**Kick-off: cassette elevator for wafer process tools**

A builder of wafer process tools wants a bolt-on elevator that steps a wafer cassette past its transfer arm, one slot at a time. It will buy the unit for new tools and as a spare. We plan 200 a year. Works cost should stay under 1,000 euros.

**Load and motion.** The cassette is the SEMI E1 type for 100 mm wafers, up to 120 × 120 mm in plan and 2 kg full. Its crossbar web is 6.35 mm wide. Slots are 4.76 mm apart, on some cassettes 6.35 mm, and there are 25. We need 160 mm of usable travel at 25 mm/s, with every slot within 0.25 mm of its place at the cassette's centre. Reckon on 250,000 cassettes before overhaul.

**Fit.** The unit hangs under three flat pads in the tool. Two M5 holes are 308 mm apart; the third is on the centre line, 142 mm in front of them. Two 4 mm dowels, 282 mm apart, stand 8 mm behind the rear pair. For loading, the cassette's seat must rise at least 40 mm above the pad faces, and then sink to at least 110 mm below them. We have 280 mm front to back and 480 mm below the pad faces, moving cables included. One technician fits it overhead, so 5 kg at most.

**Supply and safety.** The tool gives 24 V at 17 W for motion, through a reversing driver with a 1 A peak limit, and 5 V for signals. Its emergency stop cuts the 24 V, and the cassette must then stay where it is. The tool needs to know when a cassette is seated, when the unit is home and when it reaches either end. Service is in clean room air, not vacuum.

We have machining, sheet metal, wiring and assembly in house, and the usual suppliers of castings, mouldings, extrusions, springs, circuit boards, coatings and catalogue motion parts.

# The design

**Getting a cassette past its own mounting**

The cassette's seat has to start above the pads and end below them, so whatever bolts to the pads needs an opening wider than the cassette. I make it 132 mm wide and open at the back, which leaves 6 mm beside and in front of a 120 mm cassette.

Where do the guides go? Rods on both sides of the cassette would carry it without overhang. But they would stand more than 120 mm apart, and the drive couldn't run midway between them, because the cassette is there. Driven from one side, a wide carriage racks. So I put two guide rods and the drive in front of the opening and carry the cassette on an arm. The drive's bearing seat comes within 4.5 mm of the opening's edge, which puts the platform's axis 84 mm behind the rods and 78 mm behind the drive.

That overhang is the main load case. I estimate 1.9 kg for the carriage. With 2 kg of cassette that is 3.9 × 9.81 = 38 N. Taking all of it at the platform's axis, the moment is 38 × 78 = 3.0 N m. Each rod has two ball bushes with centres 29 mm apart, so each bush sees 2,960 / 29 / 2 = 51 N against a rating of 372 N. Plain bushes would be cheaper, but at a friction of 0.2 they would drag with about 2 × 102 × 0.2 = 41 N, more than the load itself.

The rods are 10 mm hardened shafting, 38 mm apart, which just lets the drive's nut pass between the bushes with 1.7 mm of metal between the bores, and about 1 mm at the circlip grooves. They hang 270 mm below the mounting plate. Left free at the bottom, each would turn by 1,500 × 221 / (205,000 × 491) = 3.3 mrad with the carriage down, or 0.26 mm at the cassette's centre, 78 mm behind the nut. That alone could use up the 0.25 mm. A third rod, 76 mm in front, and a plate across all three lower ends resist that turning. The end plate bends a little itself, so I expect about half the droop, to be tested. This stay is the same piece as a guide rod: one part to stock, and no wrong one to fit.

Each rod stands with its end face on the floor of a bored seat. The 43 mm² of contact carries an M5 screw's 4 kN at 94 MPa, which aluminium takes. The 12 mm mounting plate gives 6 mm of seat, 3 mm for the sunk screw head and 3 mm between them.

**Holding still with the power off**

A toothed-belt lift or a ball screw could run down when the emergency stop cuts the supply, and would hang on a brake alone. A plain trapezoidal screw, 10 × 3, has a lead angle of 6.4 degrees and holds itself as long as friction in the nut stays above tan 6.4° × cos 15° = 0.11. A dry acetal nut on stainless runs near 0.2. The price is an efficiency of about 34 %, which the motor has to cover. A sprung second half in the nut takes up the backlash.

Lifting 38 N needs 38 × 3 / (2π × 0.34 × 0.95) = 56 mN m, with 5 % lost in the belt. A 24 V brushed gear motor gives 140 mN m, which is 95 N at the carriage. At 500 rpm the screw moves 25 mm/s, and the motor is rated at 550. The cost limit favours brushes over a brushless servo, and the duty is short enough to try them: even full strokes of 2 × 180 mm per cassette take about 14 s, so 250,000 cassettes are some 1,000 hours of running. A 100-line encoder on the motor counts far finer than a slot needs.

A motor in line under the screw would stand where the carriage's cable has to hang. In line above, its 46 mm gearhead would foul the platform. So the motor hangs in front of the screw, between the guide rods and the stay, and drives it through a 1:1 belt at 45 mm centres. This keeps the unit 248 mm deep. Slots in the motor bracket set the belt's tension.

The screw hangs from two ball bearings in the mounting plate, so the load keeps it in tension. A third bearing floats in the end plate.

**The platform**

A hollow support bolts to the back of the carriage block. On it stand a tube and a round housing, 127 mm across, which rises through the opening with 2.5 mm to spare. At home the cassette's seat is 49 mm above the pad faces.

The mounting plate bolts flat to the pads, so only the cassette plate is levelled. It rests with three cups on ball-ended screws, each locked by its own nut and clamp screw. Four taper pins lead the crossbar in from 2.5 mm off, and two bevelled guides centre the side rails. A sprung plunger works the cassette switch.

**Switches, stops and a moving wire**

Both limit switches are fixed to the frame, so their wires don't move. Spring plungers on the carriage trip them 1 mm before the stops, which are urethane. If a switch fails, the motor stalls against the lower stop with 125 N of peak thrust plus 38 N of weight, 163 N in all. On the board, a diode across each limit switch lets the carriage back off it. An optical fork marks home.

Only the cassette switch needs a moving cable. It hangs in a U of about 32 mm radius between a strip on the carriage and a bracket under the end plate. The U sinks at half the carriage's speed, so a full stroke lowers it by 90 mm. A cable chain would add weight and particles for two thin cores. The leads of the motor, the encoder and the lower switch run up the stay. No two headers on the board match, so plugs can't be swapped.

**Making 200 a year**

At this number neither castings nor moulds earn back their tooling. The aluminium plates, the block and the support are milled from 6061. The end plate's seats are bored in one set-up, and so are the block's bush bores. Tube, housing and small round pieces are turned. Strip and flag are cut by laser, and the loop bracket is sawn from angle. The 5 kg limit is why the block is pocketed and the support and housing are hollow. Screw, nut, motor, belt, bearings, bushes, switches and plugs are bought.

**Putting it together, and getting back in**

Bearings, upper switch, sensor, board and rods go onto the mounting plate first. The carriage slides on with its screw and a slack belt, then the end plate goes on and is tightened with the carriage low, so that the carriage lines up the rods there. Motor, support, platform, cover and cables follow. Changing the belt means taking off the motor bracket, bearing cap, lock nut and lower circlip, and lowering the screw. I accept that slow job to have an endless belt.

**Against the brief**

- Travel: met. 183 mm between stops, about 181 mm between switches, against 160 mm asked; 25 slots at 6.35 mm need 152 mm.
- Payload and speed: not shown yet. 95 N rated against 38 N leaves 57 N, but the drag of the nut's spring comes out of that and adds to the motor's current. The supplier must give the spring's force before release, so that both sums can be redone.
- Slot within 0.25 mm: to be tested, with droop and screw error together.
- 250,000 cassettes: to be tested; brushes and nut are the doubts.
- Seat height: met, 49 mm above the pad faces at home and 130 mm below them where the lower switch trips, against 40 and 110 mm.
- Depth: met, 248 mm of 280. Below the pad faces: met, about 434 mm of 480 to the cable's lowest point.
- Pads, screws and dowels: met. The rear M5 holes are 308 mm apart and the third is 142 mm in front; the dowels' hole and slot are 282 mm apart, 8 mm behind the rear pair.
- Mass: estimated at 3.5 to 4 kg without the brake; to be weighed with it.
- Supply: the motor's rated 0.7 A at 24 V is 16.8 W. I estimate 0.35 A at full load; the board's fuse holds 0.5 A continuously, which leaves 0.15 A for the brake. To be tested.
- Holding without power: missed. A dry nut holds on paper, to be tested with vibration. Grease could undo it, so the manual must forbid it, but someone will grease a dry screw all the same. Before release the screw therefore needs a brake that holds the load without power even then, within the 17 W and the 5 kg. With no friction left in the nut, that takes 38 × 3 / 2π = 18 mN m at the screw. Its place and its supply have to be worked out. Above the mounting plate the housing passes 14.5 mm from the screw's axis, below the end plate the cable hangs 11 mm from it, and behind the motor a brake would hold the screw only through the belt. The 24 V reverses with the motor and may sink as it slows, which could drop the brake short of a slot. The buyer must say how the driver behaves there, or whether the tool has a second 24 V output that its emergency stop cuts. The model still lacks this brake.
- Signals: met. The board's host socket takes out cassette, home and each limit, the limits while they block the motor.
- Cost: not costed; parts and hours must be added up against the 1,000 euros before release. The brushed motor, plain screw and common rod serve it; the brake adds to it.

Two more weak spots: the rail guides must be checked against the customer's cassettes, and one with parallel rails can be put in backwards. The buyer must say whether any of those are in use; if so, the cassette plate needs a stop that lets them in one way only. The screw and belt also run uncovered. Clean room air spares them, but the particles that they shed near the wafers are still to be tested.

design.py (build123d, millimetres) builds the pieces and their assembly, and ends with product, the parts list, where each made piece names the folder of its shop programs. Part 1 of 2:

FILE: design.py
"""Wafer cassette indexer: a single-axis lead screw elevator with a levelled cassette platform.

Sizes are in the frame of the unit in service: z up along the rods from the mounting plate's underside,
y from the guide rods toward the stay, x along the plate."""
import math

from build123d import *


# Holes and edges
PITCH = {2: 0.4, 3: 0.5, 4: 0.7, 5: 0.8, 6: 1.0}  # ISO 261 coarse threads
CLEAR = {3: 3.4, 4: 4.5, 5: 5.5}  # ISO 273 clearance holes
DRILL_POINT = 118
M3_DEPTH = 7.5  # blind M3 threads
M3_SINK = 6.8  # countersink for ISO 10642 M3
EDGE = 0.4  # edge breaks and lead-ins
PRESS = 0.02  # dowel holes are reamed so much under size

# Travel from the home position
RISE, DROP = 3, 180
SLOT_PITCH = 4.76  # SEMI E1 cassette

# Rods
ROD_D, ROD_L, ROD_X, STAY_Y = 10, 270, 19, 76
GUIDES = [(-ROD_X, 0), (ROD_X, 0)]
RODS = [*GUIDES, (0, STAY_Y)]
# Each rod stands with its whole end face on the floor of a bored seat: 43 mm2, or 94 MPa under the M5 screw's 4 kN
SEAT_D, SEAT_DEPTH, END_SEAT_DEPTH, ROD_THREAD = 10.02, 6, 3, 11
ROD_Z = (SEAT_DEPTH - ROD_L - END_SEAT_DEPTH) / 2

# Lead screw Tr10 x 3, its nut and its 696 bearings
SCREW_D, LEAD, SCREW_Y = 10, 3, -6
SCREW_AT = (0, SCREW_Y)
SCREW_ROOT, JOURNAL_D, FLAT_DEPTH, SCREW_TOP, THREAD_FOOT = 6.5, 6, 0.5, 21, -268
JOURNAL_GRIP, DRIVER_SLOT_W, DRIVER_SLOT = 0.006, 1.2, 1.5  # the lower journal is k5, and slotted to hold or wind the screw
BEARING_D, BEARING_W, BEARING_SPLIT, BEARING_RELIEF = 15, 5, 8.9, 13
NUT_D, NUT_L, NUT_FLANGE_L, NUT_FLANGE_T, NUT_HOLE_R = 16, 18, 30, 3, 12
NUT_NECK_D, NUT_SPRING_L, FOLLOWER_L = 13, 10, 8  # sprung second half of the nut
NUT_SCREWS = [(0, SCREW_Y - NUT_HOLE_R), (0, SCREW_Y + NUT_HOLE_R)]
CAP_L, CAP_W, CAP_H, CAP_R, CAP_ROOM, CAP_SEAT, CAP_SINK_D = 32, 18, 11, 4, 9.6, 4, 6.2
CAP_HOLES = [(-11, 0), (11, 0)]

# Mounting plate
PLATE_T, PLATE_X, NOSE_X, NOSE_Y, TIP_Y, PLATE_R = 12, 167, 25, 100, -55, 2
BACK_Y, PLATFORM_Y, OPENING_W, OPENING_R = -74, -84, 132, 8  # platform and cassette sink through a square opening in the back edge
MOUNTS = [(-154, -52), (154, -52), (0, 90)]
NOSE_SCREW_BACK = 8
HOST_DOWEL, HOST_SLOT, HOST_DOWEL_DEPTH = (-141, -60), (141, -60), 6  # the plate bolts flat to the host's pads, on two dowels of the host
HEAD_SINK_D, HEAD_SINK = 10, 3
NIP = 0.6  # the bearings stand proud of the plate for the cap to clamp, by 0.16 with the narrowest pair in the deepest seat
BEARING_TOP, BEARING_SEAT = PLATE_T + NIP, 2 * BEARING_W - NIP
HUB_ROOM_D, HUB_ROOM, BELT_SLACK = 20, 7, 6  # clears the motor pulley, which comes so much nearer to the screw to take the belt
WIRE_SLOT_L, WIRE_SLOT_W, WIRE_HOLE_D = 24, 7, 9  # each lead passes with its plug on

# End plate
END_T, END_R, LOBE_R, LOBE_BLEND = 6, 6.5, 10, 6
END_Z = -ROD_L - END_T
END_GROOVE_D, END_GROOVE_Z = 15.7, 1.5  # DIN 472 circlip, clear of the floating bearing; with it out, the screw lowers for a belt change
END_SLOT_L, END_SLOT_Y = 56, 40  # for the switch's terminals and the cables

# Gear motor, with its output shaft off centre, and the 1:1 belt
BELT_PITCH, BELT_TEETH, BELT_W, BELT_BACK, BELT_LAND = 2, 65, 6, 0.38, 0.25  # GT2
BELT_TOOTH = [(-0.68, 0), (-0.48, 0.47), (-0.22, 0.7), (0.22, 0.7), (0.48, 0.47), (0.68, 0)]
PULLEY_TEETH, PULLEY_D, PULLEY_L, PULLEY_HUB, PULLEY_FLANGE, PULLEY_GROOVE = 20, 16, 16, 7, 1, 1.4
PULLEY_R = PULLEY_TEETH * BELT_PITCH / math.tau
CENTRES = (BELT_TEETH - PULLEY_TEETH) * BELT_PITCH / 2
BELT_Z = -6
HUB_TO_BELT = (PULLEY_L + PULLEY_HUB) / 2
THREAD_TOP = BELT_Z - HUB_TO_BELT
SPACER_D, SPACER_BORE = 8.5, 6.1
SPACER_L = PLATE_T - BEARING_SEAT - THREAD_TOP - PULLEY_L
MOTOR_X, MOTOR_Y = -8, SCREW_Y + CENTRES
GEARHEAD_D, GEARHEAD_L, CAN_D, CAN_L, ENCODER_L = 46, 27, 30, 54, 4
BOSS_D, BOSS_H, SHAFT_L, SHAFT_IN, GEARHEAD_THREAD = 12, 2.5, 19, 8, 6
GEARHEAD_HOLES = [(15.5 * math.cos(math.radians(a)), 15.5 * math.sin(math.radians(a))) for a in (60, 180, 300)]
BRACKET_L, BRACKET_W, BRACKET_H, BRACKET_R = 50, 46, 14, 3
BRACKET_FLOOR, BRACKET_ROOM_D, BELT_WAY, BOSS_HOLE_D = 3, 38, 16, 12.2
BRACKET_HOLES = [(x, y) for x in (-20, 20) for y in (-18, 18)]
TENSION_SLOT = 5.4

# Carriage block, with four ball bushes 10 x 19 x 29 between DIN 472 circlips
BLOCK_L, BLOCK_H, BLOCK_FRONT, BLOCK_BACK, BLOCK_TOP, BLOCK_R = 128, 64, 14, -21, -9, 1
BLOCK_Z = BLOCK_TOP - BLOCK_H
BUSH_D, BUSH_L, CIRCLIP_T, GROOVE_D, GROOVE_W = 19, 29, 1, 20, 1.1
BUSH_Z = BLOCK_H / 2 - BUSH_L
NUT_BORE, BELT_WAY_DEPTH = 17.5, 5
POCKET_L, POCKET_W, POCKET_DEPTH = 28, 16, 47
POCKETS = [(-46, 2), (46, 2)]
RECESS_W, RECESS_R, RECESS_DEPTH = 10, 3, 7  # room for the upper limit switch
RELIEF_X, RELIEF_L, RELIEF_DEPTH = 40, 52, 12  # pockets in the back
EAR_X, EAR_SCREW_Z, DOWEL_Z, EAR_THREAD = 54, (-66, -26), -46, 9.5
DOWEL_D, DOWEL_L, DOWEL_SLIP, DOWEL_SLOT = 4, 12, 4.02, 6  # the support takes them in a hole and a slot
STOP_T, STOP_W, STOP_FRONT, STOP_R, STOP_AT = 3, 26, 21, 3, (9.5, 17.5)
STOP_SCREW_HEAD = 3
BUMPER_D, BUMPER_L, BUMPER_HOLE_D = 8, 15, 8.2
TOP_BUMPERS = [(-33, -10), (33, -10)]
TOP_BUMPER_SINK = BUMPER_L + BLOCK_TOP + RISE
# The lower stop is a thin pad in the cup of a post: peak thrust and full load squeeze it by under 1 mm, within the striker's stroke
PAD_T, POST_D, POST_HEAD, POST_CUP, POST_SINK = 3, 10, 4, 2, 4
PAD_Z = BLOCK_Z - STOP_T - STOP_SCREW_HEAD - DROP - PAD_T
POST_L = PAD_Z + POST_CUP + ROD_L + POST_SINK

# Housing support and bottom cover, about the platform's axis, and cable strip
SUPPORT_W, SUPPORT_H = 80, 69
SUPPORT_Z, SUPPORT_FRONT = BLOCK_TOP - SUPPORT_H, BLOCK_BACK - PLATFORM_Y
EAR_L, EAR_T, EAR_H, CORNER_R = 122, 8, 60, 8.5
SUPPORT_WALL, CAVITY_DEPTH, CAVITY_BACK, ACCESS_D = 4, 60, -30, 52
WINDOW_D, WINDOW_Z = 48, 31  # finger hole in the front wall
NUT_GAP = 1  # support and cover stand clear of the stop plate and of the nut's flange, which finds its place on the screw
STOP_ROOM_W, FLANGE_ROOM_D, FLANGE_ROOM_AT = STOP_W + 2 * NUT_GAP, NUT_FLANGE_L + 2 * NUT_GAP, (0, SCREW_Y - PLATFORM_Y)
COVER_W, COVER_T = 76, 6
COVER_HOLES = [(-30, 58.5), (30, 58.5), (0, -33.5)]
STRIP_W, STRIP_L, STRIP_T, STRIP_X, STRIP_Y = 22, 145, 4, 26, -60
STRIP_FOOT, STRIP_HOLES = 22, [(-5.5, 14), (5.5, 14)]
STRIP_Z = SUPPORT_Z - COVER_T
STRIP_CLIP, FLEX_HOLE_D = (-3, 66), 8  # the hole passes the cassette switch's plug

# Column and round housing
COLUMN_D = 80
COLUMN_WALL, REGISTER_D, REGISTER_L, REGISTER_DEPTH, REGISTER_PLAY = 3, 77, 2, 2.2, 0.1
HOUSING_D, HOUSING_H, HOUSING_Z, HOUSING_R = 127, 48, 12, 2
HOUSING_BORE, DECK_UNDER, DECK_TOP = 121, 29, 37
COLUMN_L = HOUSING_Z + DECK_UNDER - BLOCK_TOP
CEILING_Z = HOUSING_Z + DECK_UNDER + REGISTER_DEPTH
TIES = [(x, y) for x in (-22.5, 22.5) for y in (-22.5, 22.5)]

# Cassette plate for the H-bar of a SEMI E1 100 mm cassette, whose closed side faces the rods; one up to 120 x 120 passes the opening.
NEST_D, NEST_T, NEST_PROUD = 120, 6, 1  # at its lowest it stands proud of the housing's rim, which the cassette's rails cross
NEST_Z = HOUSING_Z + HOUSING_H + NEST_PROUD - NEST_T
# The plate lies with three cups on the ball ends of three levelling screws, which are jacked up to 2 mm off the deck from below and locked with nuts.
# The plunger's striker is then set to trip its switch with the button 0.5 mm proud.
# Each clamp screw goes into the head that it clamps, so that locking doesn't bend the plate; their uneven spacing fits one way only
LEVELS = [(52.5 * math.cos(math.radians(a)), 52.5 * math.sin(math.radians(a))) for a in (160, 20, 270)]
LEVEL_D, LEVEL_L, LEVEL_HEAD_D, LEVEL_THREAD, LEVEL_SLOT = 6, 21.5, 10, 4, 1.5
BALL_R, BALL_FACED, CUP_DEPTH = LEVEL_HEAD_D / 2, 0.5, 1  # the ball's pole is faced off for the clamp screw's thread
LEVEL_Z = NEST_Z + CUP_DEPTH - BALL_FACED
LEVEL_HEAD = LEVEL_Z - HOUSING_Z - DECK_TOP
LEVEL_RELIEF_D, LEVEL_RELIEF = 4.7, 2
CLAMP_HOLE_D, CLAMP_SINK_D, CLAMP_SINK = 3.6, 6.5, 2.5  # ISO 273 coarse and DIN 974, with room for the plate's tilt
# Four taper pins lead the H-bar's web in from 2.5 mm fore or aft
WEB_W, WEB_PLAY = 6.35, 0.25
PIN_D, PIN_TIP_D, PIN_PROUD, PIN_TAPER, PIN_SHANK_D, PIN_SHANK_L, PIN_X = 6, 1, 4, 45, 4, 5, 36
PINS = [(x, side * (WEB_W + WEB_PLAY + PIN_D) / 2) for x in (-PIN_X, PIN_X) for side in (-1, 1)]
# Two guides centre the side rails at the open side. The rails step in at the closed side, so a reversed cassette lands on the guides
RUNNER_W, RUNNER_L, RUNNER_H, RUNNER_BEVEL, RUNNER_X, RUNNER_Y = 10, 22, 5, 3, 39, -29
RUNNER_HOLES = [(1.5, -6), (1.5, 6)]
RUNNER_SCREWS = [(side * (RUNNER_X - x), RUNNER_Y + y) for side in (-1, 1) for x, y in RUNNER_HOLES]
BUTTON_HOLE_D, COLLAR_HOLE_D, COLLAR_SINK, STEM_HOLE_D = 10, 15, 2.5, 5.3
BUTTON_D, COLLAR_D, COLLAR_T, NECK_D, STEM_D, STEM_L = 9.7, 14, 1.5, 6.4, 5, 6.5
BUTTON_PROUD, PLUNGER_TRAVEL = 2.5, 3
PLUNGER_SPRING_D, PLUNGER_WIRE, SPRING_WELL_D, SPRING_WELL = 7.6, 0.4, 8.2, 2
WELL_Z, COLLAR_Z = HOUSING_Z + DECK_TOP - SPRING_WELL, NEST_Z + COLLAR_SINK - COLLAR_T
PLUNGER_SPRING_L = COLLAR_Z - WELL_Z

# Lever microswitches 20 x 10 x 6.4 and their mounts
SWITCH_L, SWITCH_H, SWITCH_T, SWITCH_BELOW, SWITCH_PITCH = 19.8, 10.2, 6.4, 2.9, 9.5
LEVER_HINGE, LEVER_L, LEVER_W, LEVER_SLOPE, LEVER_ARM = (-8.6, 7.6, SWITCH_T / 2), 16, 3.6, 11, 14.5
TERMINAL_X, TERMINAL_L = {"COM": -8, "NO": 0.8, "NC": 8}, 6.4
MOUNT_W, MOUNT_L, MOUNT_MARGIN, MOUNT_THREAD, MOUNT_HOLES = 20, 13, 2, 4.2, [(-5.5, 9), (5.5, 9)]
LIMIT_H, PRESENCE_H = 3, 13  # heights of the switches' screws
UPPER_LIMIT_AT, LOWER_LIMIT_Y = (-49, -2), 23.5

# Strikers: M3 spring plungers, screwed in or out to set each switch, whose pins give 1.5 mm of overtravel.
# A switch trips with its lever 8.8 +-0.8 from its screws, and is set to do so 1 mm before the stop.
STRIKER_D, STRIKER_L, STRIKER_PIN_D, STRIKER_PIN_L, STRIKER_THREAD = 3, 10, 1, 1.5, 10.5
TRIP, OVERTRAVEL = 8.8, 1
PRESSED, STRIKE_X = TRIP - OVERTRAVEL, LEVER_HINGE[0] + LEVER_ARM
UPPER_STRIKER, LOWER_STRIKER = (UPPER_LIMIT_AT[0] + STRIKE_X, UPPER_LIMIT_AT[1]), (0, LOWER_LIMIT_Y - STRIKE_X)

# Home sensor and flag
FORK_L, FORK_W, FORK_H, FORK_BODY, FORK_EAR, FORK_GAP, FORK_PITCH = 25, 6.4, 10.8, 12.4, 2.5, 3.2, 19
FLAG_T = 1.5
FORK_AT = (-(BLOCK_L + FLAG_T) / 2, 19.5)
FORK_SCREWS = [(FORK_AT[0] + side * FORK_PITCH / 2, FORK_AT[1]) for side in (-1, 1)]
FLAG_OUTLINE = [(-20, -41), (-9, -41), (23, -18), (23, -8), (-20, -8)]
FLAG_HOLES = [(-14.5, -15), (-14.5, -36)]

# Interface board
BOARD_W, BOARD_L, BOARD_T, BOARD_AT = 34, 72, 1.6, (-86, -24)
RAIL_W, RAIL_H, RAIL_HOLE_X = 8, 9, 13
RAIL_Y = (BOARD_L - RAIL_W) / 2
BOARD_HOLES = [(x, y) for x in (-RAIL_HOLE_X, RAIL_HOLE_X) for y in (-RAIL_Y, RAIL_Y)]
# JST PH sockets carry 24 V and the smaller ZH the signals. No two have the same series and ways, so no plugs can be exchanged
SERIES = {"PH": (2, 4.5, 6, 8, 0.55), "ZH": (1.5, 3.5, 4.5, 5.6, 0.45)}  # pitch, width, height, mated height, body's offset from the pins
SOCKET_FLOOR, PLUG_GRIP = 1.5, 0.04
SOCKETS = {  # series, ways, place and turn on the board
    "motor": ("PH", 2, -12.5, 24, 0), "lower limit": ("PH", 3, -4, 24, 0), "upper limit": ("PH", 4, 6.5, 24, 0), "power": ("PH", 5, 13, 5.5, -90),
    "cassette": ("ZH", 2, 0, -18, 0), "home": ("ZH", 4, 9.25, -18, 0), "encoder": ("ZH", 5, -10, -18, 0), "host": ("ZH", 8, 0, -24.5, 0)}
LEAD_PLUG_AT, LEAD_PLUG_SLANT, LEAD_PLUG_L, LEAD_PLUG_W, LEAD_PLUG_T, BOOT_L = (-162, -62, -9), 37, 10, 9, 7, 14

# Harness
WIRE_D, SIGNAL_D, FLEX_D, TWIST = 1.3, 2.4, 3, 16
TIE_Z, TIE_W, TIE_T, TIE_ROOM = (-84, -20), 3.6, 1, 5
BUNDLE_TIE_AT, BUNDLE_TIE_TURN, BUNDLE_TIE_W = (-94, 8, 19.5), 38, 2.5
CLIP_W, CLIP_T, SMALL_CLIP, LARGE_CLIP = 7, 1, 3, 6.4
CLIP_REACH = {SMALL_CLIP: 6, LARGE_CLIP: 7.5}  # from the cable to the screw
UNDER_CLIP, OVER_CLIP, END_CLIP, POWER_CLIP = (-27, 76), (-82, -5), (7.5, 46), (-115, -38)

# The flex cable hangs in a U between two clips that both point down: one on the strip, one on an angle under the end plate
ANGLE_H, ANGLE_W, ANGLE_T, ANGLE_L, ANGLE_AT = 20, 10, 3, 22, (-6.5, 16.5)
ANGLE_HOLES, ANGLE_CLIP = [(6.5, -7), (6.5, 7)], (-6.5, 16)
FLEX_AT = (STRIP_X + STRIP_CLIP[0] - CLIP_REACH[SMALL_CLIP], STRIP_Y + CLIP_T + SMALL_CLIP / 2)
FLEX_END = (ANGLE_AT[0] + CLIP_T + SMALL_CLIP / 2, ANGLE_AT[1] + ANGLE_CLIP[0] - CLIP_REACH[SMALL_CLIP])
LOOP_Z = END_Z - ANGLE_H - RISE / 2  # where the U begins at home
JOINER_D, JOINER_L, JOINER_NOSE_D, JOINER_NOSE, JOINER_Z = 6.5, 22, 4.2, 4, -114  # M5 connector in the lead on the strip
JOINER_AT = (FLEX_AT[0], STRIP_Y + JOINER_D / 2)

# Tapped M3 holes that other pieces place
BRACKET_SCREWS = [(MOTOR_X + x, MOTOR_Y + y) for x, y in BRACKET_HOLES]
BOARD_SCREWS = [(BOARD_AT[0] + x, BOARD_AT[1] + y) for x, y in BOARD_HOLES]
CAP_SCREWS = [(x, SCREW_Y + y) for x, y in CAP_HOLES]
PLATE_UNDER_TAPS = [*BRACKET_SCREWS, UNDER_CLIP, POWER_CLIP, *FORK_SCREWS, *BOARD_SCREWS,
                    *[(UPPER_LIMIT_AT[0] + x, UPPER_LIMIT_AT[1] + SWITCH_T / 2 + y) for x, y in MOUNT_HOLES]]
PLATE_TOP_TAPS = [*CAP_SCREWS, OVER_CLIP]
END_TAPS = [END_CLIP, *[(ANGLE_AT[0] - x, ANGLE_AT[1] + y) for x, y in ANGLE_HOLES], *[(-SWITCH_T / 2 - y, LOWER_LIMIT_Y + x) for x, y in MOUNT_HOLES]]
COVER_TAPS = [(STRIP_X + x, STRIP_Y - PLATFORM_Y - y) for x, y in STRIP_HOLES]
DECK_TAPS = [(STRIKE_X + x, SWITCH_T / 2 + y) for x, y in MOUNT_HOLES]

LOW = (Align.CENTER, Align.CENTER, Align.MIN)
HIGH = (Align.CENTER, Align.CENTER, Align.MAX)
FLIP = Rot(180, 0, 0)


def above(points, z):
    """Hole places on a face that looks up."""
    return Locations(*[Pos(x, y, z) for x, y in points])


def below(points, z=0):
    """Hole places on a face that looks down."""
    return Locations(*[Pos(x, y, z) * FLIP for x, y in points])


def bore(d, depth, lead_in=0):
    """A flat-bottomed hole at the current places."""
    Cylinder(d / 2, depth, align=HIGH, mode=Mode.SUBTRACT)
    if lead_in:
        Cone(d / 2, d / 2 + lead_in, lead_in, align=HIGH, mode=Mode.SUBTRACT)


def point_length(d):
    return d / 2 / math.tan(math.radians(DRILL_POINT / 2))


def drilled(d, depth):
    """A blind hole that ends in the drill's point."""
    bore(d, depth)
    with Locations((0, 0, -depth)):
        Cone(0, d / 2, point_length(d), align=HIGH, mode=Mode.SUBTRACT)


def tapped(d, depth):
    """A blind thread, drilled three pitches deeper."""
    drilled(d - PITCH[d], depth + 3 * PITCH[d])
    bore(d, depth)


def turned(profile):
    """A solid of revolution from (radius, z) corners."""
    with BuildPart() as part:
        with BuildSketch(Plane.XZ):
            Polygon(*profile, align=None)
        revolve(axis=Axis.Z)
    return part.part


def sleeve(outside, inside, length):
    with BuildPart() as part:
        Cylinder(outside / 2, length, align=LOW)
        Hole(inside / 2)
    return part.part


# Frame

def plate_outline():
    half = [(PLATE_X, BACK_Y), (PLATE_X, TIP_Y), (NOSE_X, NOSE_Y)]
    with BuildSketch() as outline:
        Polygon(*half, *[(-x, y) for x, y in reversed(half)], align=None)
        with Locations((0, PLATFORM_Y)):
            Rectangle(OPENING_W, OPENING_W, mode=Mode.SUBTRACT)
        fillet(outline.vertices().sort_by_distance((0, 0, 0))[2:], PLATE_R)
        fillet(outline.vertices().sort_by_distance((0, 0, 0))[:2], OPENING_R)
    return outline.sketch


def hub_room():
    with BuildSketch() as room, Locations((0, MOTOR_Y - BELT_SLACK / 2)):
        SlotCenterToCenter(BELT_SLACK, HUB_ROOM_D, rotation=90)
    return room.sketch


def make_mounting_plate():
    with BuildPart() as plate:
        extrude(plate_outline(), PLATE_T)
        with BuildSketch(), Locations(UPPER_LIMIT_AT):
            SlotOverall(WIRE_SLOT_L, WIRE_SLOT_W)
        extrude(amount=PLATE_T, mode=Mode.SUBTRACT)
        with above([FORK_AT], PLATE_T):
            Hole(WIRE_HOLE_D / 2)
        chamfer(plate.edges().filter_by(Plane.XY), EDGE)
        with above(RODS, PLATE_T):
            CounterBoreHole(CLEAR[5] / 2, HEAD_SINK_D / 2, HEAD_SINK)
        with above([SCREW_AT], PLATE_T):
            bore(BEARING_D, BEARING_SEAT, EDGE)
            Hole(BEARING_RELIEF / 2)
        with above(MOUNTS, PLATE_T):
            Hole(CLEAR[5] / 2)
        with above([HOST_DOWEL], PLATE_T):
            drilled(DOWEL_D - 0.2, HOST_DOWEL_DEPTH + 1)
            bore(DOWEL_SLIP, HOST_DOWEL_DEPTH, EDGE)
        with BuildSketch(Plane.XY.offset(PLATE_T)), Locations(HOST_SLOT):
            SlotOverall(DOWEL_SLOT, DOWEL_SLIP)
        extrude(amount=-HOST_DOWEL_DEPTH, mode=Mode.SUBTRACT)
        chamfer(plate.edges(Select.LAST).group_by(Axis.Z)[-1], EDGE)
        with above(PLATE_TOP_TAPS, PLATE_T):
            tapped(3, M3_DEPTH)
        with below(RODS):
            bore(SEAT_D, SEAT_DEPTH, EDGE)
        with below(TOP_BUMPERS):
            bore(BUMPER_HOLE_D, TOP_BUMPER_SINK, EDGE)
        extrude(hub_room(), HUB_ROOM, mode=Mode.SUBTRACT)
        with below(PLATE_UNDER_TAPS):
            tapped(3, M3_DEPTH)
    return plate.part


def make_guide_rod():
    length = SEAT_DEPTH + ROD_L + END_SEAT_DEPTH
    with BuildPart() as rod:
        Cylinder(ROD_D / 2, length)
        chamfer(rod.edges().filter_by(GeomType.CIRCLE), EDGE)
        with Locations(Pos(), FLIP), Locations((0, 0, length / 2)):
            tapped(5, ROD_THREAD)
    return rod.part


def make_stay_rod():
    """The stay is a third guide rod, so that the two can't be mixed up."""
    return make_guide_rod()


def end_plate_outline():
    with BuildSketch() as outline:
        Polygon(*RODS, align=None)
        offset(amount=END_R)
        with Locations(SCREW_AT):
            Circle(LOBE_R)
        fillet(outline.vertices().sort_by_distance((0, SCREW_Y, 0))[:2], LOBE_BLEND)
    return outline.sketch


def make_end_plate():
    with BuildPart() as plate:
        extrude(end_plate_outline(), END_T)
        with BuildSketch(), Locations((0, END_SLOT_Y)):
            SlotOverall(END_SLOT_L, WIRE_SLOT_W, rotation=90)
        extrude(amount=END_T, mode=Mode.SUBTRACT)
        chamfer(plate.edges().filter_by(Plane.XY), EDGE)
        with above(RODS, END_T):
            bore(SEAT_D, END_SEAT_DEPTH, EDGE)
            Hole(CLEAR[5] / 2)
        with Locations(SCREW_AT), Locations(Pos(0, 0, END_T), FLIP):
            bore(BEARING_D, END_T, EDGE)
        with below([SCREW_AT], END_GROOVE_Z):
            bore(END_GROOVE_D, GROOVE_W)
        with above([STOP_AT], END_T):
            bore(BUMPER_HOLE_D, POST_SINK, EDGE)
        with above(END_TAPS, END_T):
            Hole(3 / 2)
    return plate.part


def make_bearing_cap():
    with BuildPart() as cap:
        with BuildSketch():
            RectangleRounded(CAP_L, CAP_W, CAP_R)
        extrude(amount=CAP_H)
        chamfer(cap.edges().filter_by(Plane.XY), EDGE)
        with below([(0, 0)]):
            bore(BEARING_RELIEF, CAP_ROOM)
        with above(CAP_HOLES, CAP_H):
            CounterBoreHole(CLEAR[3] / 2, CAP_SINK_D / 2, CAP_H - CAP_SEAT)
    return cap.part


def make_pulley_spacer():
    return sleeve(SPACER_D, SPACER_BORE, SPACER_L)


def make_motor_bracket():
    with BuildPart() as bracket:
        with BuildSketch():
            RectangleRounded(BRACKET_L, BRACKET_W, BRACKET_R)
        extrude(amount=BRACKET_H)
        chamfer(bracket.edges().filter_by(Plane.XY), EDGE)
        with BuildSketch(Plane.XY.offset(BRACKET_FLOOR)):
            Circle(BRACKET_ROOM_D / 2)
            with Locations((-MOTOR_X, 0)):
                Rectangle(BELT_WAY, BRACKET_W, align=(Align.CENTER, Align.MAX))
        extrude(amount=BRACKET_H, mode=Mode.SUBTRACT)
        with BuildSketch(), Locations(*BRACKET_HOLES):
            SlotOverall(TENSION_SLOT, CLEAR[3], rotation=90)
        extrude(amount=BRACKET_H, mode=Mode.SUBTRACT)
        with below([(-MOTOR_X, 0)]):
            bore(BOSS_HOLE_D, BRACKET_FLOOR, EDGE)
        with below(GEARHEAD_HOLES):
            Hole(CLEAR[3] / 2)
    return bracket.part


def make_bumper():
    with BuildPart() as bumper:
        Cylinder(BUMPER_D / 2, BUMPER_L, align=LOW)
    return bumper.part


def make_stop_post():
    with BuildPart() as post:
        Cylinder(BUMPER_D / 2, POST_L, align=LOW)
        chamfer(post.edges().sort_by(Axis.Z)[0], EDGE)
        with above([(0, 0)], POST_L):
            Cylinder(POST_D / 2, POST_HEAD, align=HIGH)
            bore(BUMPER_HOLE_D, POST_CUP)
    return post.part


def make_stop_pad():
    with BuildPart() as pad:
        Cylinder(BUMPER_D / 2, PAD_T, align=LOW)
    return pad.part


def make_loop_bracket():
    t = ANGLE_T
    with BuildPart() as angle:
        with BuildSketch(Plane.XZ):
            Polygon((0, 0), (ANGLE_W, 0), (ANGLE_W, t), (t, t), (t, ANGLE_H), (0, ANGLE_H), align=None)
        extrude(amount=ANGLE_L / 2, both=True)
        with above(ANGLE_HOLES, t):
            bore(CLEAR[3], t)
        with Locations(Plane.YZ.offset(t)), Locations(ANGLE_CLIP):
            bore(3, t)
    return angle.part


def make_board_rail():
    with BuildPart() as rail:
        Box(BOARD_W, RAIL_W, RAIL_H, align=LOW)
        fillet(rail.edges().filter_by(Axis.Z), BLOCK_R)
        with GridLocations(2 * RAIL_HOLE_X, 0, 2, 1):
            Hole(CLEAR[3] / 2)
    return rail.part


def make_interface_board():
    with BuildPart() as board:
        Box(BOARD_W, BOARD_L, BOARD_T, align=LOW)
        with above(BOARD_HOLES, BOARD_T):
            Hole(3.2 / 2)
    return board.part


def switch_holes(height):
    return [(side * SWITCH_PITCH / 2, height) for side in (-1, 1)]


def switch_mount(height):
    """A block on z = 0, with the switch against its face y = 0."""
    with BuildPart() as mount:
        with BuildSketch(), Locations((0, MOUNT_L / 2)):
            RectangleRounded(MOUNT_W, MOUNT_L, BLOCK_R)
        extrude(amount=height + MOUNT_MARGIN)
        with above(MOUNT_HOLES, height + MOUNT_MARGIN):
            CounterSinkHole(CLEAR[3] / 2, M3_SINK / 2, counter_sink_angle=90)
        with Locations(Plane.XZ), Locations(*switch_holes(height)):
            tapped(2, MOUNT_THREAD)
    return mount.part


def make_limit_bracket():
    return switch_mount(LIMIT_H)


def make_switch_bracket():
    return switch_mount(PRESENCE_H)


# Carriage

def make_cable_strip():
    t = STRIP_T
    with BuildPart() as strip:
        with BuildSketch(Plane.YZ) as section:
            Polygon((0, 0), (STRIP_FOOT, 0), (STRIP_FOOT, t), (t, t), (t, STRIP_L), (0, STRIP_L), align=None)
            fillet(section.vertices().sort_by_distance((t, t, 0))[0], t)
            fillet(section.vertices().sort_by_distance((0, 0, 0))[0], 2 * t)
        extrude(amount=STRIP_W / 2, both=True)
        with above(STRIP_HOLES, t):
            bore(CLEAR[3], t)
        with Locations(Plane.XZ), Locations(STRIP_CLIP):
            bore(3, t)
    return strip.part


def block_outline():
    with BuildSketch() as outline, Locations((0, (BLOCK_FRONT + BLOCK_BACK) / 2)):
        RectangleRounded(BLOCK_L, BLOCK_FRONT - BLOCK_BACK, BLOCK_R)
    return outline.sketch


def make_carriage_block():
    with BuildPart() as block:
        extrude(block_outline(), BLOCK_H)
        chamfer(block.edges().filter_by(Plane.XY), EDGE)
        with above(GUIDES, BLOCK_H):
            bore(BUSH_D, BLOCK_H, EDGE)
        with below(GUIDES):
            bore(BUSH_D, BLOCK_H, EDGE)
        for z in (BUSH_Z, BLOCK_H - BUSH_Z + GROOVE_W):
            with above(GUIDES, z):
                bore(GROOVE_D, GROOVE_W)
        with above([SCREW_AT], BLOCK_H):
            Hole(NUT_BORE / 2)
            Box(BELT_WAY, BLOCK_H, BELT_WAY_DEPTH, align=(Align.CENTER, Align.MIN, Align.MAX), mode=Mode.SUBTRACT)
        with BuildSketch(), Locations(*POCKETS):
            SlotOverall(POCKET_L, POCKET_W)
        extrude(amount=POCKET_DEPTH, mode=Mode.SUBTRACT)
        with BuildSketch(Plane.XZ.offset(-BLOCK_BACK)), Locations((-RELIEF_X, BLOCK_H / 2), (RELIEF_X, BLOCK_H / 2)):
            SlotOverall(RELIEF_L, POCKET_W, rotation=90)
        extrude(amount=-RELIEF_DEPTH, mode=Mode.SUBTRACT)
        with BuildSketch(Plane.XY.offset(BLOCK_H)), Locations(UPPER_LIMIT_AT):
            RectangleRounded(WIRE_SLOT_L, RECESS_W, RECESS_R)
        extrude(amount=-RECESS_DEPTH, mode=Mode.SUBTRACT)
        with above([UPPER_STRIKER], BLOCK_H):  # the striker is set through the pocket below
            Hole(STRIKER_D / 2)
        with below(NUT_SCREWS):
            tapped(3, M3_DEPTH)
        with Locations(Plane.XZ.offset(-BLOCK_BACK)), GridLocations(2 * EAR_X, 0, 2, 1):
            with Locations(*[(0, z - BLOCK_Z) for z in EAR_SCREW_Z]):
                tapped(5, EAR_THREAD)
            with Locations((0, DOWEL_Z - BLOCK_Z)):
                drilled(DOWEL_D - 0.2, DOWEL_L / 2 + 1)
                bore(DOWEL_D - PRESS, DOWEL_L / 2, EDGE)
        with Locations(*[Pos(-BLOCK_L / 2, y, z - BLOCK_Z) * Rot(0, -90, 0) for y, z in FLAG_HOLES]):
            tapped(3, M3_DEPTH)
    return block.part


def make_stop_plate():
    with BuildPart() as plate:
        with BuildSketch(), Locations((0, (STOP_FRONT + BLOCK_BACK) / 2)):
            RectangleRounded(STOP_W, STOP_FRONT - BLOCK_BACK, STOP_R)
        extrude(amount=STOP_T)
        with below([SCREW_AT]):
            Hole(NUT_BORE / 2)
        with below(NUT_SCREWS):
            Hole(CLEAR[3] / 2)
        with below([STOP_AT, LOWER_STRIKER]):
            Hole(3 / 2)
    return plate.part


def make_home_flag():
    with BuildPart() as flag:
        with BuildSketch() as outline:
            Polygon(*FLAG_OUTLINE, align=None)
            fillet(outline.vertices(), BLOCK_R)
        extrude(amount=FLAG_T)
        with below(FLAG_HOLES):
            Hole(CLEAR[3] / 2)
    return flag.part


def tongue(width, front):
    """Round about the origin and square at y = front."""
    with BuildSketch() as outline:
        Circle(width / 2)
        Rectangle(width, front, align=(Align.CENTER, Align.MIN))
    return outline.sketch


def support_outline():
    with BuildSketch() as outline:
        add(tongue(SUPPORT_W, SUPPORT_FRONT))
        with Locations((0, SUPPORT_FRONT - EAR_T / 2)):
            Rectangle(EAR_L, EAR_T)
        fillet(outline.vertices().group_by(Axis.Y)[-2].sort_by(Axis.X)[1:3], CORNER_R)
        fillet(outline.vertices().group_by(Axis.X)[0] + outline.vertices().group_by(Axis.X)[-1], BLOCK_R)
    return outline.sketch


def support_cavity():
    with BuildSketch() as outline:
        add(tongue(SUPPORT_W - 2 * SUPPORT_WALL, SUPPORT_FRONT - EAR_T))
        with Locations((0, CAVITY_BACK)):
            Rectangle(SUPPORT_W, SUPPORT_W, align=(Align.CENTER, Align.MAX), mode=Mode.SUBTRACT)
        fillet(outline.vertices().group_by(Axis.Y)[0] + outline.vertices().group_by(Axis.Y)[-1], CAVITY_DEPTH / 6)
    return outline.sketch


def make_housing_support():
    with BuildPart() as support:
        extrude(support_outline(), EAR_H)
        extrude(tongue(SUPPORT_W, SUPPORT_FRONT), SUPPORT_H)
        extrude(support_cavity(), CAVITY_DEPTH, mode=Mode.SUBTRACT)
        with above([(0, 0)], SUPPORT_H):
            bore(REGISTER_D, REGISTER_DEPTH, EDGE)
            Hole(ACCESS_D / 2)
        with Locations(Pos(0, SUPPORT_FRONT, WINDOW_Z) * Rot(-90, 0, 0)):
            bore(WINDOW_D, EAR_T)
        with Locations((0, SUPPORT_FRONT)):
            Box(STOP_ROOM_W, NUT_GAP, WINDOW_Z, align=(Align.CENTER, Align.MAX, Align.MIN), mode=Mode.SUBTRACT)
        with above(TIES, SUPPORT_H):
            Hole(4 / 2)
        with below(COVER_HOLES):
            tapped(3, M3_DEPTH)
        with Locations(*[Pos(x, SUPPORT_FRONT, -SUPPORT_Z) * Rot(-90, 0, 0) for x in (-EAR_X, EAR_X)]):
            with Locations(*[(0, -z) for z in EAR_SCREW_Z]):
                bore(CLEAR[5], EAR_T)
        with Locations(Pos(-EAR_X, SUPPORT_FRONT, DOWEL_Z - SUPPORT_Z) * Rot(-90, 0, 0)):
            bore(DOWEL_SLIP, EAR_T, EDGE)
        with BuildSketch(Plane.XZ.offset(-SUPPORT_FRONT)), Locations((EAR_X, DOWEL_Z - SUPPORT_Z)):
            SlotOverall(DOWEL_SLOT, DOWEL_SLIP)
        extrude(amount=EAR_T, mode=Mode.SUBTRACT)
        chamfer(support.edges(Select.LAST).group_by(Axis.Y)[-1], EDGE)
    return support.part


def cover_outline():
    with BuildSketch() as outline:
        add(tongue(COVER_W, SUPPORT_FRONT))
        fillet(outline.vertices().group_by(Axis.Y)[-1], BLOCK_R)
    return outline.sketch


def make_bottom_cover():
    with BuildPart() as cover:
        extrude(cover_outline(), COVER_T)
        with below([FLANGE_ROOM_AT]):
            bore(FLANGE_ROOM_D, COVER_T)
        with below(COVER_HOLES):
            CounterSinkHole(CLEAR[3] / 2, M3_SINK / 2, counter_sink_angle=90)
        with below(COVER_TAPS):
            Hole(3 / 2)
        with below([(JOINER_AT[0], JOINER_AT[1] - PLATFORM_Y)]):
            Hole(FLEX_HOLE_D / 2)
    return cover.part


def make_column():
    with BuildPart() as column:
        Cylinder(COLUMN_D / 2, COLUMN_L)
        Cylinder((REGISTER_D - REGISTER_PLAY) / 2, COLUMN_L + 2 * REGISTER_L)
        chamfer(column.edges().group_by(Axis.Z)[0] + column.edges().group_by(Axis.Z)[-1], EDGE)
        Hole(COLUMN_D / 2 - COLUMN_WALL)
    return column.part


def make_round_housing():
    with BuildPart() as housing:
        Cylinder(HOUSING_D / 2, HOUSING_H, align=LOW)
        fillet(housing.edges().sort_by(Axis.Z)[-1], HOUSING_R)
        chamfer(housing.edges().sort_by(Axis.Z)[0], EDGE)
        with below([(0, 0)]):
            bore(HOUSING_BORE, DECK_UNDER, EDGE)
        with below([(0, 0)], DECK_UNDER):
            bore(REGISTER_D, REGISTER_DEPTH, EDGE)
        with above([(0, 0)], HOUSING_H):
            bore(HOUSING_BORE, HOUSING_H - DECK_TOP, EDGE)
        with above([(0, 0)], DECK_TOP):
            bore(SPRING_WELL_D, SPRING_WELL)
            Hole(STEM_HOLE_D / 2)
        with above(TIES, DECK_TOP):
            Hole(CLEAR[4] / 2)
        with above(LEVELS, DECK_TOP):
            Hole(LEVEL_D / 2)
        with above(DECK_TAPS, DECK_TOP):
            Hole(3 / 2)
    return housing.part


def make_levelling_screw():
    """The head's face lies on z = 0."""
    with BuildPart() as screw:
        with Locations((0, 0, -LEVEL_L)):
            Cylinder(LEVEL_D / 2, LEVEL_L - LEVEL_HEAD - LEVEL_RELIEF, align=LOW)
        chamfer(screw.edges().sort_by(Axis.Z)[0], (LEVEL_D - LEVEL_RELIEF_D) / 2)
        with Locations((0, 0, -LEVEL_HEAD)):
            Cylinder(LEVEL_RELIEF_D / 2, LEVEL_RELIEF, align=HIGH)
        with BuildSketch(Plane.XZ):
            with Locations((0, BALL_FACED - BALL_R)):
                Circle(BALL_R)
                Rectangle(LEVEL_HEAD_D, LEVEL_HEAD, align=(Align.CENTER, Align.MAX))
            Rectangle(LEVEL_HEAD_D, LEVEL_HEAD, align=(Align.MIN, Align.MAX), mode=Mode.INTERSECT)
        revolve(axis=Axis.Z)
        tapped(3, LEVEL_THREAD)
        with Locations((0, 0, -LEVEL_L)):
            Box(2 * LEVEL_D, LEVEL_SLOT, LEVEL_SLOT, align=LOW, mode=Mode.SUBTRACT)
    return screw.part


def make_cassette_plate():
    with BuildPart() as plate:
        Cylinder(NEST_D / 2, NEST_T, align=LOW)
        chamfer(plate.edges().filter_by(GeomType.CIRCLE), EDGE)
        with below([(0, 0)]):
            CounterBoreHole(BUTTON_HOLE_D / 2, COLLAR_HOLE_D / 2, COLLAR_SINK)
        with above(LEVELS, NEST_T):
            CounterBoreHole(CLAMP_HOLE_D / 2, CLAMP_SINK_D / 2, CLAMP_SINK)
        with below(LEVELS, CUP_DEPTH - BALL_R):
            Sphere(BALL_R, mode=Mode.SUBTRACT)
        with above(PINS, NEST_T):
            bore(PIN_SHANK_D - PRESS, NEST_T, EDGE)
        with below(RUNNER_SCREWS):
            Hole(CLEAR[3] / 2)
    return plate.part


def make_runner_guide():
    with BuildPart() as guide:
        Box(RUNNER_W, RUNNER_L, RUNNER_H, align=LOW)
        chamfer(guide.edges().group_by(Axis.Z)[-1].sort_by(Axis.X)[0], RUNNER_BEVEL)
        with below(RUNNER_HOLES):
            Hole(3 / 2)
    return guide.part


def plunger_profile():
    """From the stem's tip to the button; z = 0 is the collar's spring seat."""
    shoulder, top = PLUNGER_TRAVEL - PLUNGER_SPRING_L, NEST_Z + NEST_T + BUTTON_PROUD - COLLAR_Z
    tip = shoulder - STEM_L
    return [(0, tip), (STEM_D / 2 - EDGE, tip), (STEM_D / 2, tip + EDGE), (STEM_D / 2, shoulder), (NECK_D / 2, shoulder), (NECK_D / 2, 0),
            (COLLAR_D / 2, 0), (COLLAR_D / 2, COLLAR_T), (BUTTON_D / 2, COLLAR_T), (BUTTON_D / 2, top), (0, top)]


def make_cassette_plunger():
    with BuildPart() as plunger:
        add(turned(plunger_profile()))
        Hole((STRIKER_D - PITCH[STRIKER_D]) / 2)  # the striker is set through the button
        with below([(0, 0)], plunger_profile()[0][1]):
            bore(STRIKER_D, STRIKER_THREAD)
    return plunger.part


def make_plunger_spring():
    return sleeve(PLUNGER_SPRING_D, PLUNGER_SPRING_D - 2 * PLUNGER_WIRE, PLUNGER_SPRING_L)


# Bought drive parts

def make_lead_screw():
    flank, outer = math.tan(math.radians(15)), SCREW_D / 2 + 0.2  # ISO 2904 trapezoidal thread
    half = lambda r: LEAD / 4 + (r - (SCREW_D - LEAD / 2) / 2) * flank
    with BuildPart() as groove:
        with BuildLine():
            Helix(LEAD, LEAD, SCREW_D / 2)
        with BuildSketch(Plane.XZ):
            Polygon((SCREW_ROOT / 2, -half(SCREW_ROOT / 2)), (outer, -half(outer)), (outer, half(outer)), (SCREW_ROOT / 2, half(SCREW_ROOT / 2)), align=None)
        sweep(is_frenet=True)
    with BuildPart() as screw:
        with Locations((0, 0, THREAD_FOOT)):
            Cylinder(SCREW_D / 2, THREAD_TOP - THREAD_FOOT, align=LOW, rotation=(0, 0, 90))
        with Locations(*[(0, 0, z) for z in range(THREAD_FOOT - LEAD, round(THREAD_TOP) + LEAD, LEAD)]):
            add(groove.part, mode=Mode.SUBTRACT)
        add(journals())
    return screw.part


def journals():
    with BuildPart() as core:
        with Locations((0, 0, END_Z)):
            Cylinder(JOURNAL_D / 2, SCREW_TOP - END_Z, align=LOW)
        chamfer(core.edges().filter_by(GeomType.CIRCLE), EDGE)
        with Locations((0, 0, THREAD_FOOT)):
            Cylinder((JOURNAL_D + JOURNAL_GRIP) / 2, BEARING_W, align=HIGH)
        with Locations((0, 0, END_Z)):
            Box(DRIVER_SLOT_W, 2 * JOURNAL_D, DRIVER_SLOT, align=LOW, mode=Mode.SUBTRACT)
        with Locations((JOURNAL_D / 2, 0, THREAD_TOP)):
            Box(2 * FLAT_DEPTH, JOURNAL_D, PULLEY_HUB, align=LOW, mode=Mode.SUBTRACT)
    return core.part


def make_lead_nut():
    with BuildPart() as nut:
        with BuildSketch():
            SlotOverall(NUT_FLANGE_L, NUT_D, rotation=90)
        extrude(amount=-NUT_FLANGE_T)
        Cylinder(NUT_D / 2 - EDGE, NUT_L, align=LOW)
        Cylinder(NUT_NECK_D / 2, NUT_L + NUT_SPRING_L - 1, align=LOW)
        with Locations((0, 0, NUT_L)):  # slot for the follower's dogs
            Box(NUT_D, NUT_NECK_D / 2, NUT_SPRING_L, align=LOW, mode=Mode.SUBTRACT)
        Hole(SCREW_D / 2)
        with GridLocations(0, 2 * NUT_HOLE_R, 1, 2):
            Hole(CLEAR[3] / 2)
    return nut.part


def make_nut_follower():
    with BuildPart() as follower:
        Cylinder(NUT_NECK_D / 2, NUT_SPRING_L - 1, align=HIGH)
        Box(NUT_D, NUT_NECK_D / 2, NUT_SPRING_L, align=HIGH, mode=Mode.INTERSECT)
        Cylinder(NUT_D / 2 - EDGE, FOLLOWER_L, align=LOW)
        Hole(SCREW_D / 2)
    return follower.part


def make_nut_spring():
    return sleeve(NUT_D - 2 * EDGE, NUT_NECK_D + EDGE, NUT_SPRING_L)


def make_bearing_inner():
    return sleeve(BEARING_SPLIT, JOURNAL_D, BEARING_W)


def make_bearing_outer():
    with BuildPart() as ring:
        add(sleeve(BEARING_D, BEARING_SPLIT + 0.06, BEARING_W))
        with Locations((0, 0, BEARING_W), FLIP):  # the shields lie below the ring's faces
            bore(12.1, 0.3)
    return ring.part


def make_ball_bush():
    with BuildPart() as bush:
        Cylinder(BUSH_D / 2, BUSH_L, align=LOW)
        chamfer(bush.edges().filter_by(GeomType.CIRCLE), EDGE)
        with Locations((0, 0, BUSH_L), FLIP):
            bore(15.4, 0.6)  # end seals
            with Locations((0, 0, -3.5)):  # ring grooves
                bore(BUSH_D, 1.3)
                Cylinder(BUSH_D / 2 - 0.5, 1.3, align=HIGH)
        Hole(ROD_D / 2 + 0.02)
    return bush.part


def make_circlip(groove):
    with BuildPart() as ring:
        with BuildSketch():
            Circle(groove / 2)
            with Locations((0, -0.4)):
                Circle(groove / 2 - 1.6, mode=Mode.SUBTRACT)
            with PolarLocations(groove / 2 - 1.9, 2, 235, 140):  # lugs for the pliers
                Circle(1.7)
                Circle(0.9, mode=Mode.SUBTRACT)
            Rectangle(groove / 4, groove, align=(Align.CENTER, Align.MAX), mode=Mode.SUBTRACT)
        extrude(amount=CIRCLIP_T)
    return ring.part


def make_gearhead():
    with BuildPart() as head:
        Cylinder(GEARHEAD_D / 2, GEARHEAD_L, align=HIGH)
        fillet(head.edges().sort_by(Axis.Z)[0], 1)
        with Locations(*GEARHEAD_HOLES):
            bore(3, GEARHEAD_THREAD)
        with Locations((-MOTOR_X, 0, BOSS_H)):
            Cylinder(BOSS_D / 2, BOSS_H, align=HIGH)
            bore(JOURNAL_D + 0.06, BOSS_H + SHAFT_IN)
    return head.part


def make_motor_can():
    with BuildPart() as can:
        Cylinder(CAN_D / 2, CAN_L, align=HIGH)
        chamfer(can.edges().sort_by(Axis.Z)[0], EDGE)
    return can.part


def make_motor_encoder():
    with BuildPart() as cap:
        Cylinder(CAN_D / 2, ENCODER_L, align=HIGH)
        fillet(cap.edges().sort_by(Axis.Z)[0], 1)
    return cap.part


def make_motor_shaft():
    with BuildPart() as shaft:
        with Locations((0, 0, SHAFT_L)):
            Cylinder(JOURNAL_D / 2, SHAFT_L + SHAFT_IN, align=HIGH)
        chamfer(shaft.edges().sort_by(Axis.Z)[-1], EDGE)
        with Locations((JOURNAL_D / 2, 0, SHAFT_L)):
            Box(2 * FLAT_DEPTH, JOURNAL_D, 12, align=HIGH, mode=Mode.SUBTRACT)
    return shaft.part


def make_pulley(flanged):
    with BuildPart() as pulley:
        with BuildSketch():
            Circle(PULLEY_R - BELT_LAND)
            with PolarLocations(PULLEY_R - BELT_LAND, PULLEY_TEETH, 180 / PULLEY_TEETH):
                Circle(PULLEY_GROOVE / 2, mode=Mode.SUBTRACT)
        extrude(amount=PULLEY_L)
        Cylinder(PULLEY_D / 2, PULLEY_HUB, align=LOW)
        if flanged:
            with Locations((0, 0, PULLEY_HUB + PULLEY_FLANGE), (0, 0, PULLEY_L)):
                Cylinder(PULLEY_D / 2, PULLEY_FLANGE, align=HIGH)
        Hole(JOURNAL_D / 2)
        with Locations(*[Rot(0, 0, turn) * Pos(PULLEY_D / 2, 0, PULLEY_HUB / 2) * Rot(0, 90, 0) for turn in (0, 90)]):
            bore(3, PULLEY_D / 2 - 2)
    return pulley.part


def belt_point(s, inward):
    """The point s along the pitch line and inward of it; the pulleys stand on the y axis."""
    half, s = divmod(s, BELT_TEETH * BELT_PITCH / 2)
    r, turn = PULLEY_R - inward, max(s - CENTRES, 0) / PULLEY_R
    x, y = r * math.cos(turn), min(s, CENTRES) - CENTRES / 2 + r * math.sin(turn)
    return (-x, -y) if half else (x, y)


def make_belt():
    with BuildPart() as belt:
        with BuildSketch():
            SlotCenterToCenter(CENTRES, 2 * (PULLEY_R + BELT_BACK), rotation=90)
            Polygon(*[belt_point((k + 0.5) * BELT_PITCH + s, BELT_LAND + depth) for k in range(BELT_TEETH) for s, depth in BELT_TOOTH], align=None, mode=Mode.SUBTRACT)
        extrude(amount=BELT_W / 2, both=True)
    return belt.part


# Bought electrical parts

def make_switch_case():
    with BuildPart() as case:
        with Locations((0, SWITCH_H / 2 - SWITCH_BELOW)):
            Box(SWITCH_L, SWITCH_H, SWITCH_T, align=LOW)
        chamfer(case.edges().filter_by(Axis.Z), EDGE)
        with GridLocations(SWITCH_PITCH, 0, 2, 1):
            Hole(2.35 / 2)
        with Locations(LEVER_HINGE):
            Cylinder(0.65, LEVER_W + 0.2, mode=Mode.SUBTRACT)
    return case.part


def make_switch_lever():
    with BuildPart() as lever, Locations(Pos(LEVER_HINGE) * Rot(0, 0, LEVER_SLOPE)):
        Cylinder(0.6, LEVER_W)
        Box(LEVER_L, 0.3, LEVER_W, align=(Align.MIN, Align.CENTER, Align.CENTER))
    return lever.part


def make_switch_terminals():
    with BuildPart() as tags, Locations(*[(x, -SWITCH_BELOW - TERMINAL_L / 2, SWITCH_T / 2) for x in TERMINAL_X.values()]):
        Box(0.5, TERMINAL_L, 3.2)
        with Locations(Pos(0, -1) * Rot(0, 90, 0)):
            Cylinder(0.8, 1, mode=Mode.SUBTRACT)
    return tags.part


def make_striker():
    """The pin's tip lies at the origin."""
    with BuildPart() as striker:
        with Locations((0, 0, -STRIKER_PIN_D / 2)):
            Sphere(STRIKER_PIN_D / 2)
            Cylinder(STRIKER_PIN_D / 2, STRIKER_PIN_L, align=HIGH)
        with Locations((0, 0, -STRIKER_PIN_L)):
            Cylinder(STRIKER_D / 2, STRIKER_L, align=HIGH)
            with GridLocations(STRIKER_D, 0, 2, 1):  # notches for the setting wrench
                Box(1.6, 0.5, 0.5, align=HIGH, mode=Mode.SUBTRACT)
        with BuildSketch(Plane.XY.offset(-STRIKER_PIN_L - STRIKER_L)):
            RegularPolygon(STRIKER_D / 4, 6, major_radius=False)
        extrude(amount=STRIKER_D / 2, mode=Mode.SUBTRACT)
    return striker.part


def make_home_sensor():
    with BuildPart() as fork:
        with BuildSketch():
            SlotOverall(FORK_L, FORK_W)
        extrude(amount=FORK_EAR)
        Box(FORK_BODY, FORK_W, FORK_H, align=LOW)
        with Locations((0, 0, FORK_EAR)):
            Box(FORK_GAP, FORK_W, FORK_H, align=LOW, mode=Mode.SUBTRACT)
        with GridLocations(FORK_PITCH, 0, 2, 1):
            Hole(CLEAR[3] / 2)
    return fork.part

def make_plug(series, ways, grip=PLUG_GRIP):
    pitch, width, height, mated, _ = SERIES[series]
    with BuildPart() as plug:
        Box((ways + 0.4) * pitch + grip, width - 1.2, mated - SOCKET_FLOOR, align=LOW)
        Box(pitch, width / 2, mated - SOCKET_FLOOR, align=(Align.CENTER, Align.MIN, Align.MIN))  # key
        with Locations((0, 0, height - SOCKET_FLOOR)):
            Box((ways + 0.9) * pitch, width, mated - height, align=LOW)
    return plug.part


def make_socket(series, ways):
    (pitch, width, height, *_), room = SERIES[series], make_plug(series, ways, 0)
    with BuildPart() as socket:
        Box((ways + 1) * pitch, width, height, align=LOW)
        with Locations((0, 0, SOCKET_FLOOR)):
            add(room, mode=Mode.SUBTRACT)
    return socket.part


def joiner_body():
    """One half of the M5 connector: its coupling ring on z = 0, and the boot above."""
    r = JOINER_D / 2
    return turned([(0, 0), (r - EDGE, 0), (r, EDGE), (r, 0.7 * JOINER_L), (FLEX_D / 2 + EDGE, JOINER_L), (0, JOINER_L)])


def make_carriage_plug():
    with BuildPart() as plug:
        add(joiner_body())
        Cylinder(JOINER_NOSE_D / 2, JOINER_NOSE, align=HIGH)
    return plug.part


def make_carriage_socket():
    with BuildPart() as socket:
        add(joiner_body())
        with below([(0, 0)]):
            bore(JOINER_NOSE_D, JOINER_NOSE)
    return socket.part


def make_power_plug():
    with BuildPart() as plug:
        Box(LEAD_PLUG_T, LEAD_PLUG_W, LEAD_PLUG_L, align=LOW)
        chamfer(plug.edges().filter_by(Axis.Z).group_by(Axis.X)[0], 1.5)  # keyed corners
        with above([(0, -2), (0, 2)], LEAD_PLUG_L):
            bore(2.4, LEAD_PLUG_L - 2)
    return plug.part


def make_power_plug_boot():
    with BuildPart() as boot:
        with BuildSketch():
            RectangleRounded(LEAD_PLUG_T - 1, LEAD_PLUG_W - 1, 2)
        extrude(amount=BOOT_L, dir=(0, 0, -1))
        chamfer(boot.edges().group_by(Axis.Z)[0], 1)
    return boot.part


def make_cable_tie(d, room, width):
    """Round a rod or lead of diameter d, with room for more leads behind it."""
    with BuildPart() as tie:
        with BuildSketch(), Locations((0, -room / 2)):
            SlotCenterToCenter(room, d + 2 * TIE_T, rotation=90)
            SlotCenterToCenter(room, d, rotation=90, mode=Mode.SUBTRACT)
        extrude(amount=width / 2, both=True)
        with Locations((0, -d / 2 - room - TIE_T / 2)):
            Box(width + 1.4, width, width + 2, align=(Align.CENTER, Align.MAX, Align.CENTER))  # ratchet head
    return tie.part


def make_cable_clip(d):
    """A P-clip about its screw; the cable runs along y."""
    reach = CLIP_REACH[d]
    with BuildPart() as clip:
        with BuildSketch(Plane.XZ):
            with Locations((reach, 0)):
                Rectangle(reach + CLIP_W / 2, 2 * CLIP_T, align=(Align.MAX, Align.MIN))
            with Locations((reach, CLIP_T + d / 2)):
                Circle(d / 2 + CLIP_T)
                Circle(d / 2, mode=Mode.SUBTRACT)
        extrude(amount=CLIP_W / 2, both=True)
        Hole(CLEAR[3] / 2)
    return clip.part


# Standard fasteners: head diameter, head height and key
CAP_HEADS = {2: (3.8, 2, 1.5), 3: (5.5, 3, 2.5), 4: (7, 4, 3), 5: (8.5, 5, 4)}  # ISO 4762
BUTTON_HEADS = {3: (5.7, 1.65, 2), 5: (9.5, 2.75, 3)}  # ISO 7380


def socket_screw(d, length, head, key):
    """A screw with its head's (radius, z) corners and a hexagon socket."""
    top = head[-1][1]
    with BuildPart() as screw:
        add(turned([(0, -length), (0.4 * d, -length), (d / 2, 0.1 * d - length), *head, (0, top)]))
        with BuildSketch(Plane.XY.offset(top)):
            RegularPolygon(key / 2, 6, major_radius=False)
        extrude(amount=-0.55 * key, mode=Mode.SUBTRACT)
    return screw.part


def make_cap_screw(d, length):
    across, high, key = CAP_HEADS[d]
    return socket_screw(d, length, [(d / 2, 0), (across / 2, 0), (across / 2, 0.9 * high), (0.45 * across, high)], key)


def make_button_screw(d, length):
    across, high, key = BUTTON_HEADS[d]
    return socket_screw(d, length, [(d / 2, 0), (across / 2, 0), (across / 2, 0.15 * high), (0.45 * across, 0.4 * high), (0.22 * across, high)], key)


def make_sunk_screw(length):
    return socket_screw(3, length, [(1.5, -1.85), (3.35, 0)], 2)


def make_set_screw(d, length):
    return socket_screw(d, length, [(d / 2, 0)], d / 2)


def make_levelling_nut():
    with BuildPart() as nut:
        with BuildSketch():
            RegularPolygon(5, 6, major_radius=False)
        extrude(amount=3)
        Hole(LEVEL_D / 2)
    return nut.part


def make_lock_nut():
    with BuildPart() as nut:
        with BuildSketch():
            RegularPolygon(5, 6, major_radius=False)
        extrude(amount=5.2)
        Cylinder(4.5, 7, align=LOW)
        Hole(JOURNAL_D / 2)
    return nut.part


def make_dowel(d, length):
    with BuildPart() as pin:
        Cylinder(d / 2, length, align=LOW)
        chamfer(pin.edges().filter_by(GeomType.CIRCLE), d / 10)
    return pin.part


def make_locating_pin():
    taper = (PIN_D - PIN_TIP_D) / 2 / math.tan(math.radians(PIN_TAPER))
    with BuildPart() as pin:
        Cylinder(PIN_SHANK_D / 2, PIN_SHANK_L, align=HIGH)
        chamfer(pin.edges().sort_by(Axis.Z)[0], EDGE)
        Cylinder(PIN_D / 2, PIN_PROUD - taper, align=LOW)
        with Locations((0, 0, PIN_PROUD)):
            Cone(PIN_D / 2, PIN_TIP_D / 2, taper, align=HIGH)
    return pin.part



def at(x=0, y=0, z=0):
    return Plane.YZ.location * Pos(x, y + HOUSING_D / 2 - PLATFORM_Y, z)


def on_platform(x=0, y=0, z=0):
    return at(x, PLATFORM_Y + y, z)


def spot(place):
    return [round(v, 3) for v in place.position]


def way(place, *direction):
    return [round(v, 4) for v in (place * Pos(*direction)).position - place.position]


def copies(name, *numbers):
    return [f"{name}-{n}" for n in numbers]


def every(name, count):
    return copies(name, *range(1, count + 1))


def cable(d, finish, *runs):
    """A cable through runs of (body, points)."""
    points = [(body, Vector(p)) for body, run in runs for p in run]
    steps = [(b[1] - a[1]).normalized() for a, b in zip(points, points[1:])]
    spans = [(b[1] - a[1]).length for a, b in zip(points, points[1:])]
    headings = [steps[0], *[a * q + b * p for a, b, p, q in zip(steps, steps[1:], spans, spans[1:])], steps[-1]]
    return {"d": d, "finish": finish, "through": [[body, spot(at(*p)), way(at(), *h.normalized())] for (body, p), h in zip(points, headings)]}


def twisted_pair(starts, course, ends, body="frame"):
    """An orange and a black wire on one body, twisted about a course between their own first and last points."""
    path = Edge.make_spline([Vector(p) for p in course])
    count, side, strands = round(4 * path.length / TWIST), Vector(starts[0][-1]) - Vector(starts[1][-1]), ([], [])
    for k in range(count + 1):
        heading = path % (k / count)
        side = (side - heading * side.dot(heading)).normalized()
        for strand, sign in zip(strands, (1, -1)):
            strand.append(path @ (k / count) + side * sign * WIRE_D / 2)
        side = heading.cross(side)
    return [cable(WIRE_D, finish, (body, [*a, *strand, *b])) for finish, a, strand, b in zip(("#f08040 plastic", "black plastic"), starts, strands, ends)]


def hanging(start, end, z):
    """A half circle that hangs between two places at height z."""
    middle, half = (Vector(*start, z) + Vector(*end, z)) / 2, (Vector(*start) - Vector(*end)) / 2
    return [middle + half * math.cos(a) - Vector(0, 0, half.length * math.sin(a)) for a in map(math.radians, range(0, 181, 30))]
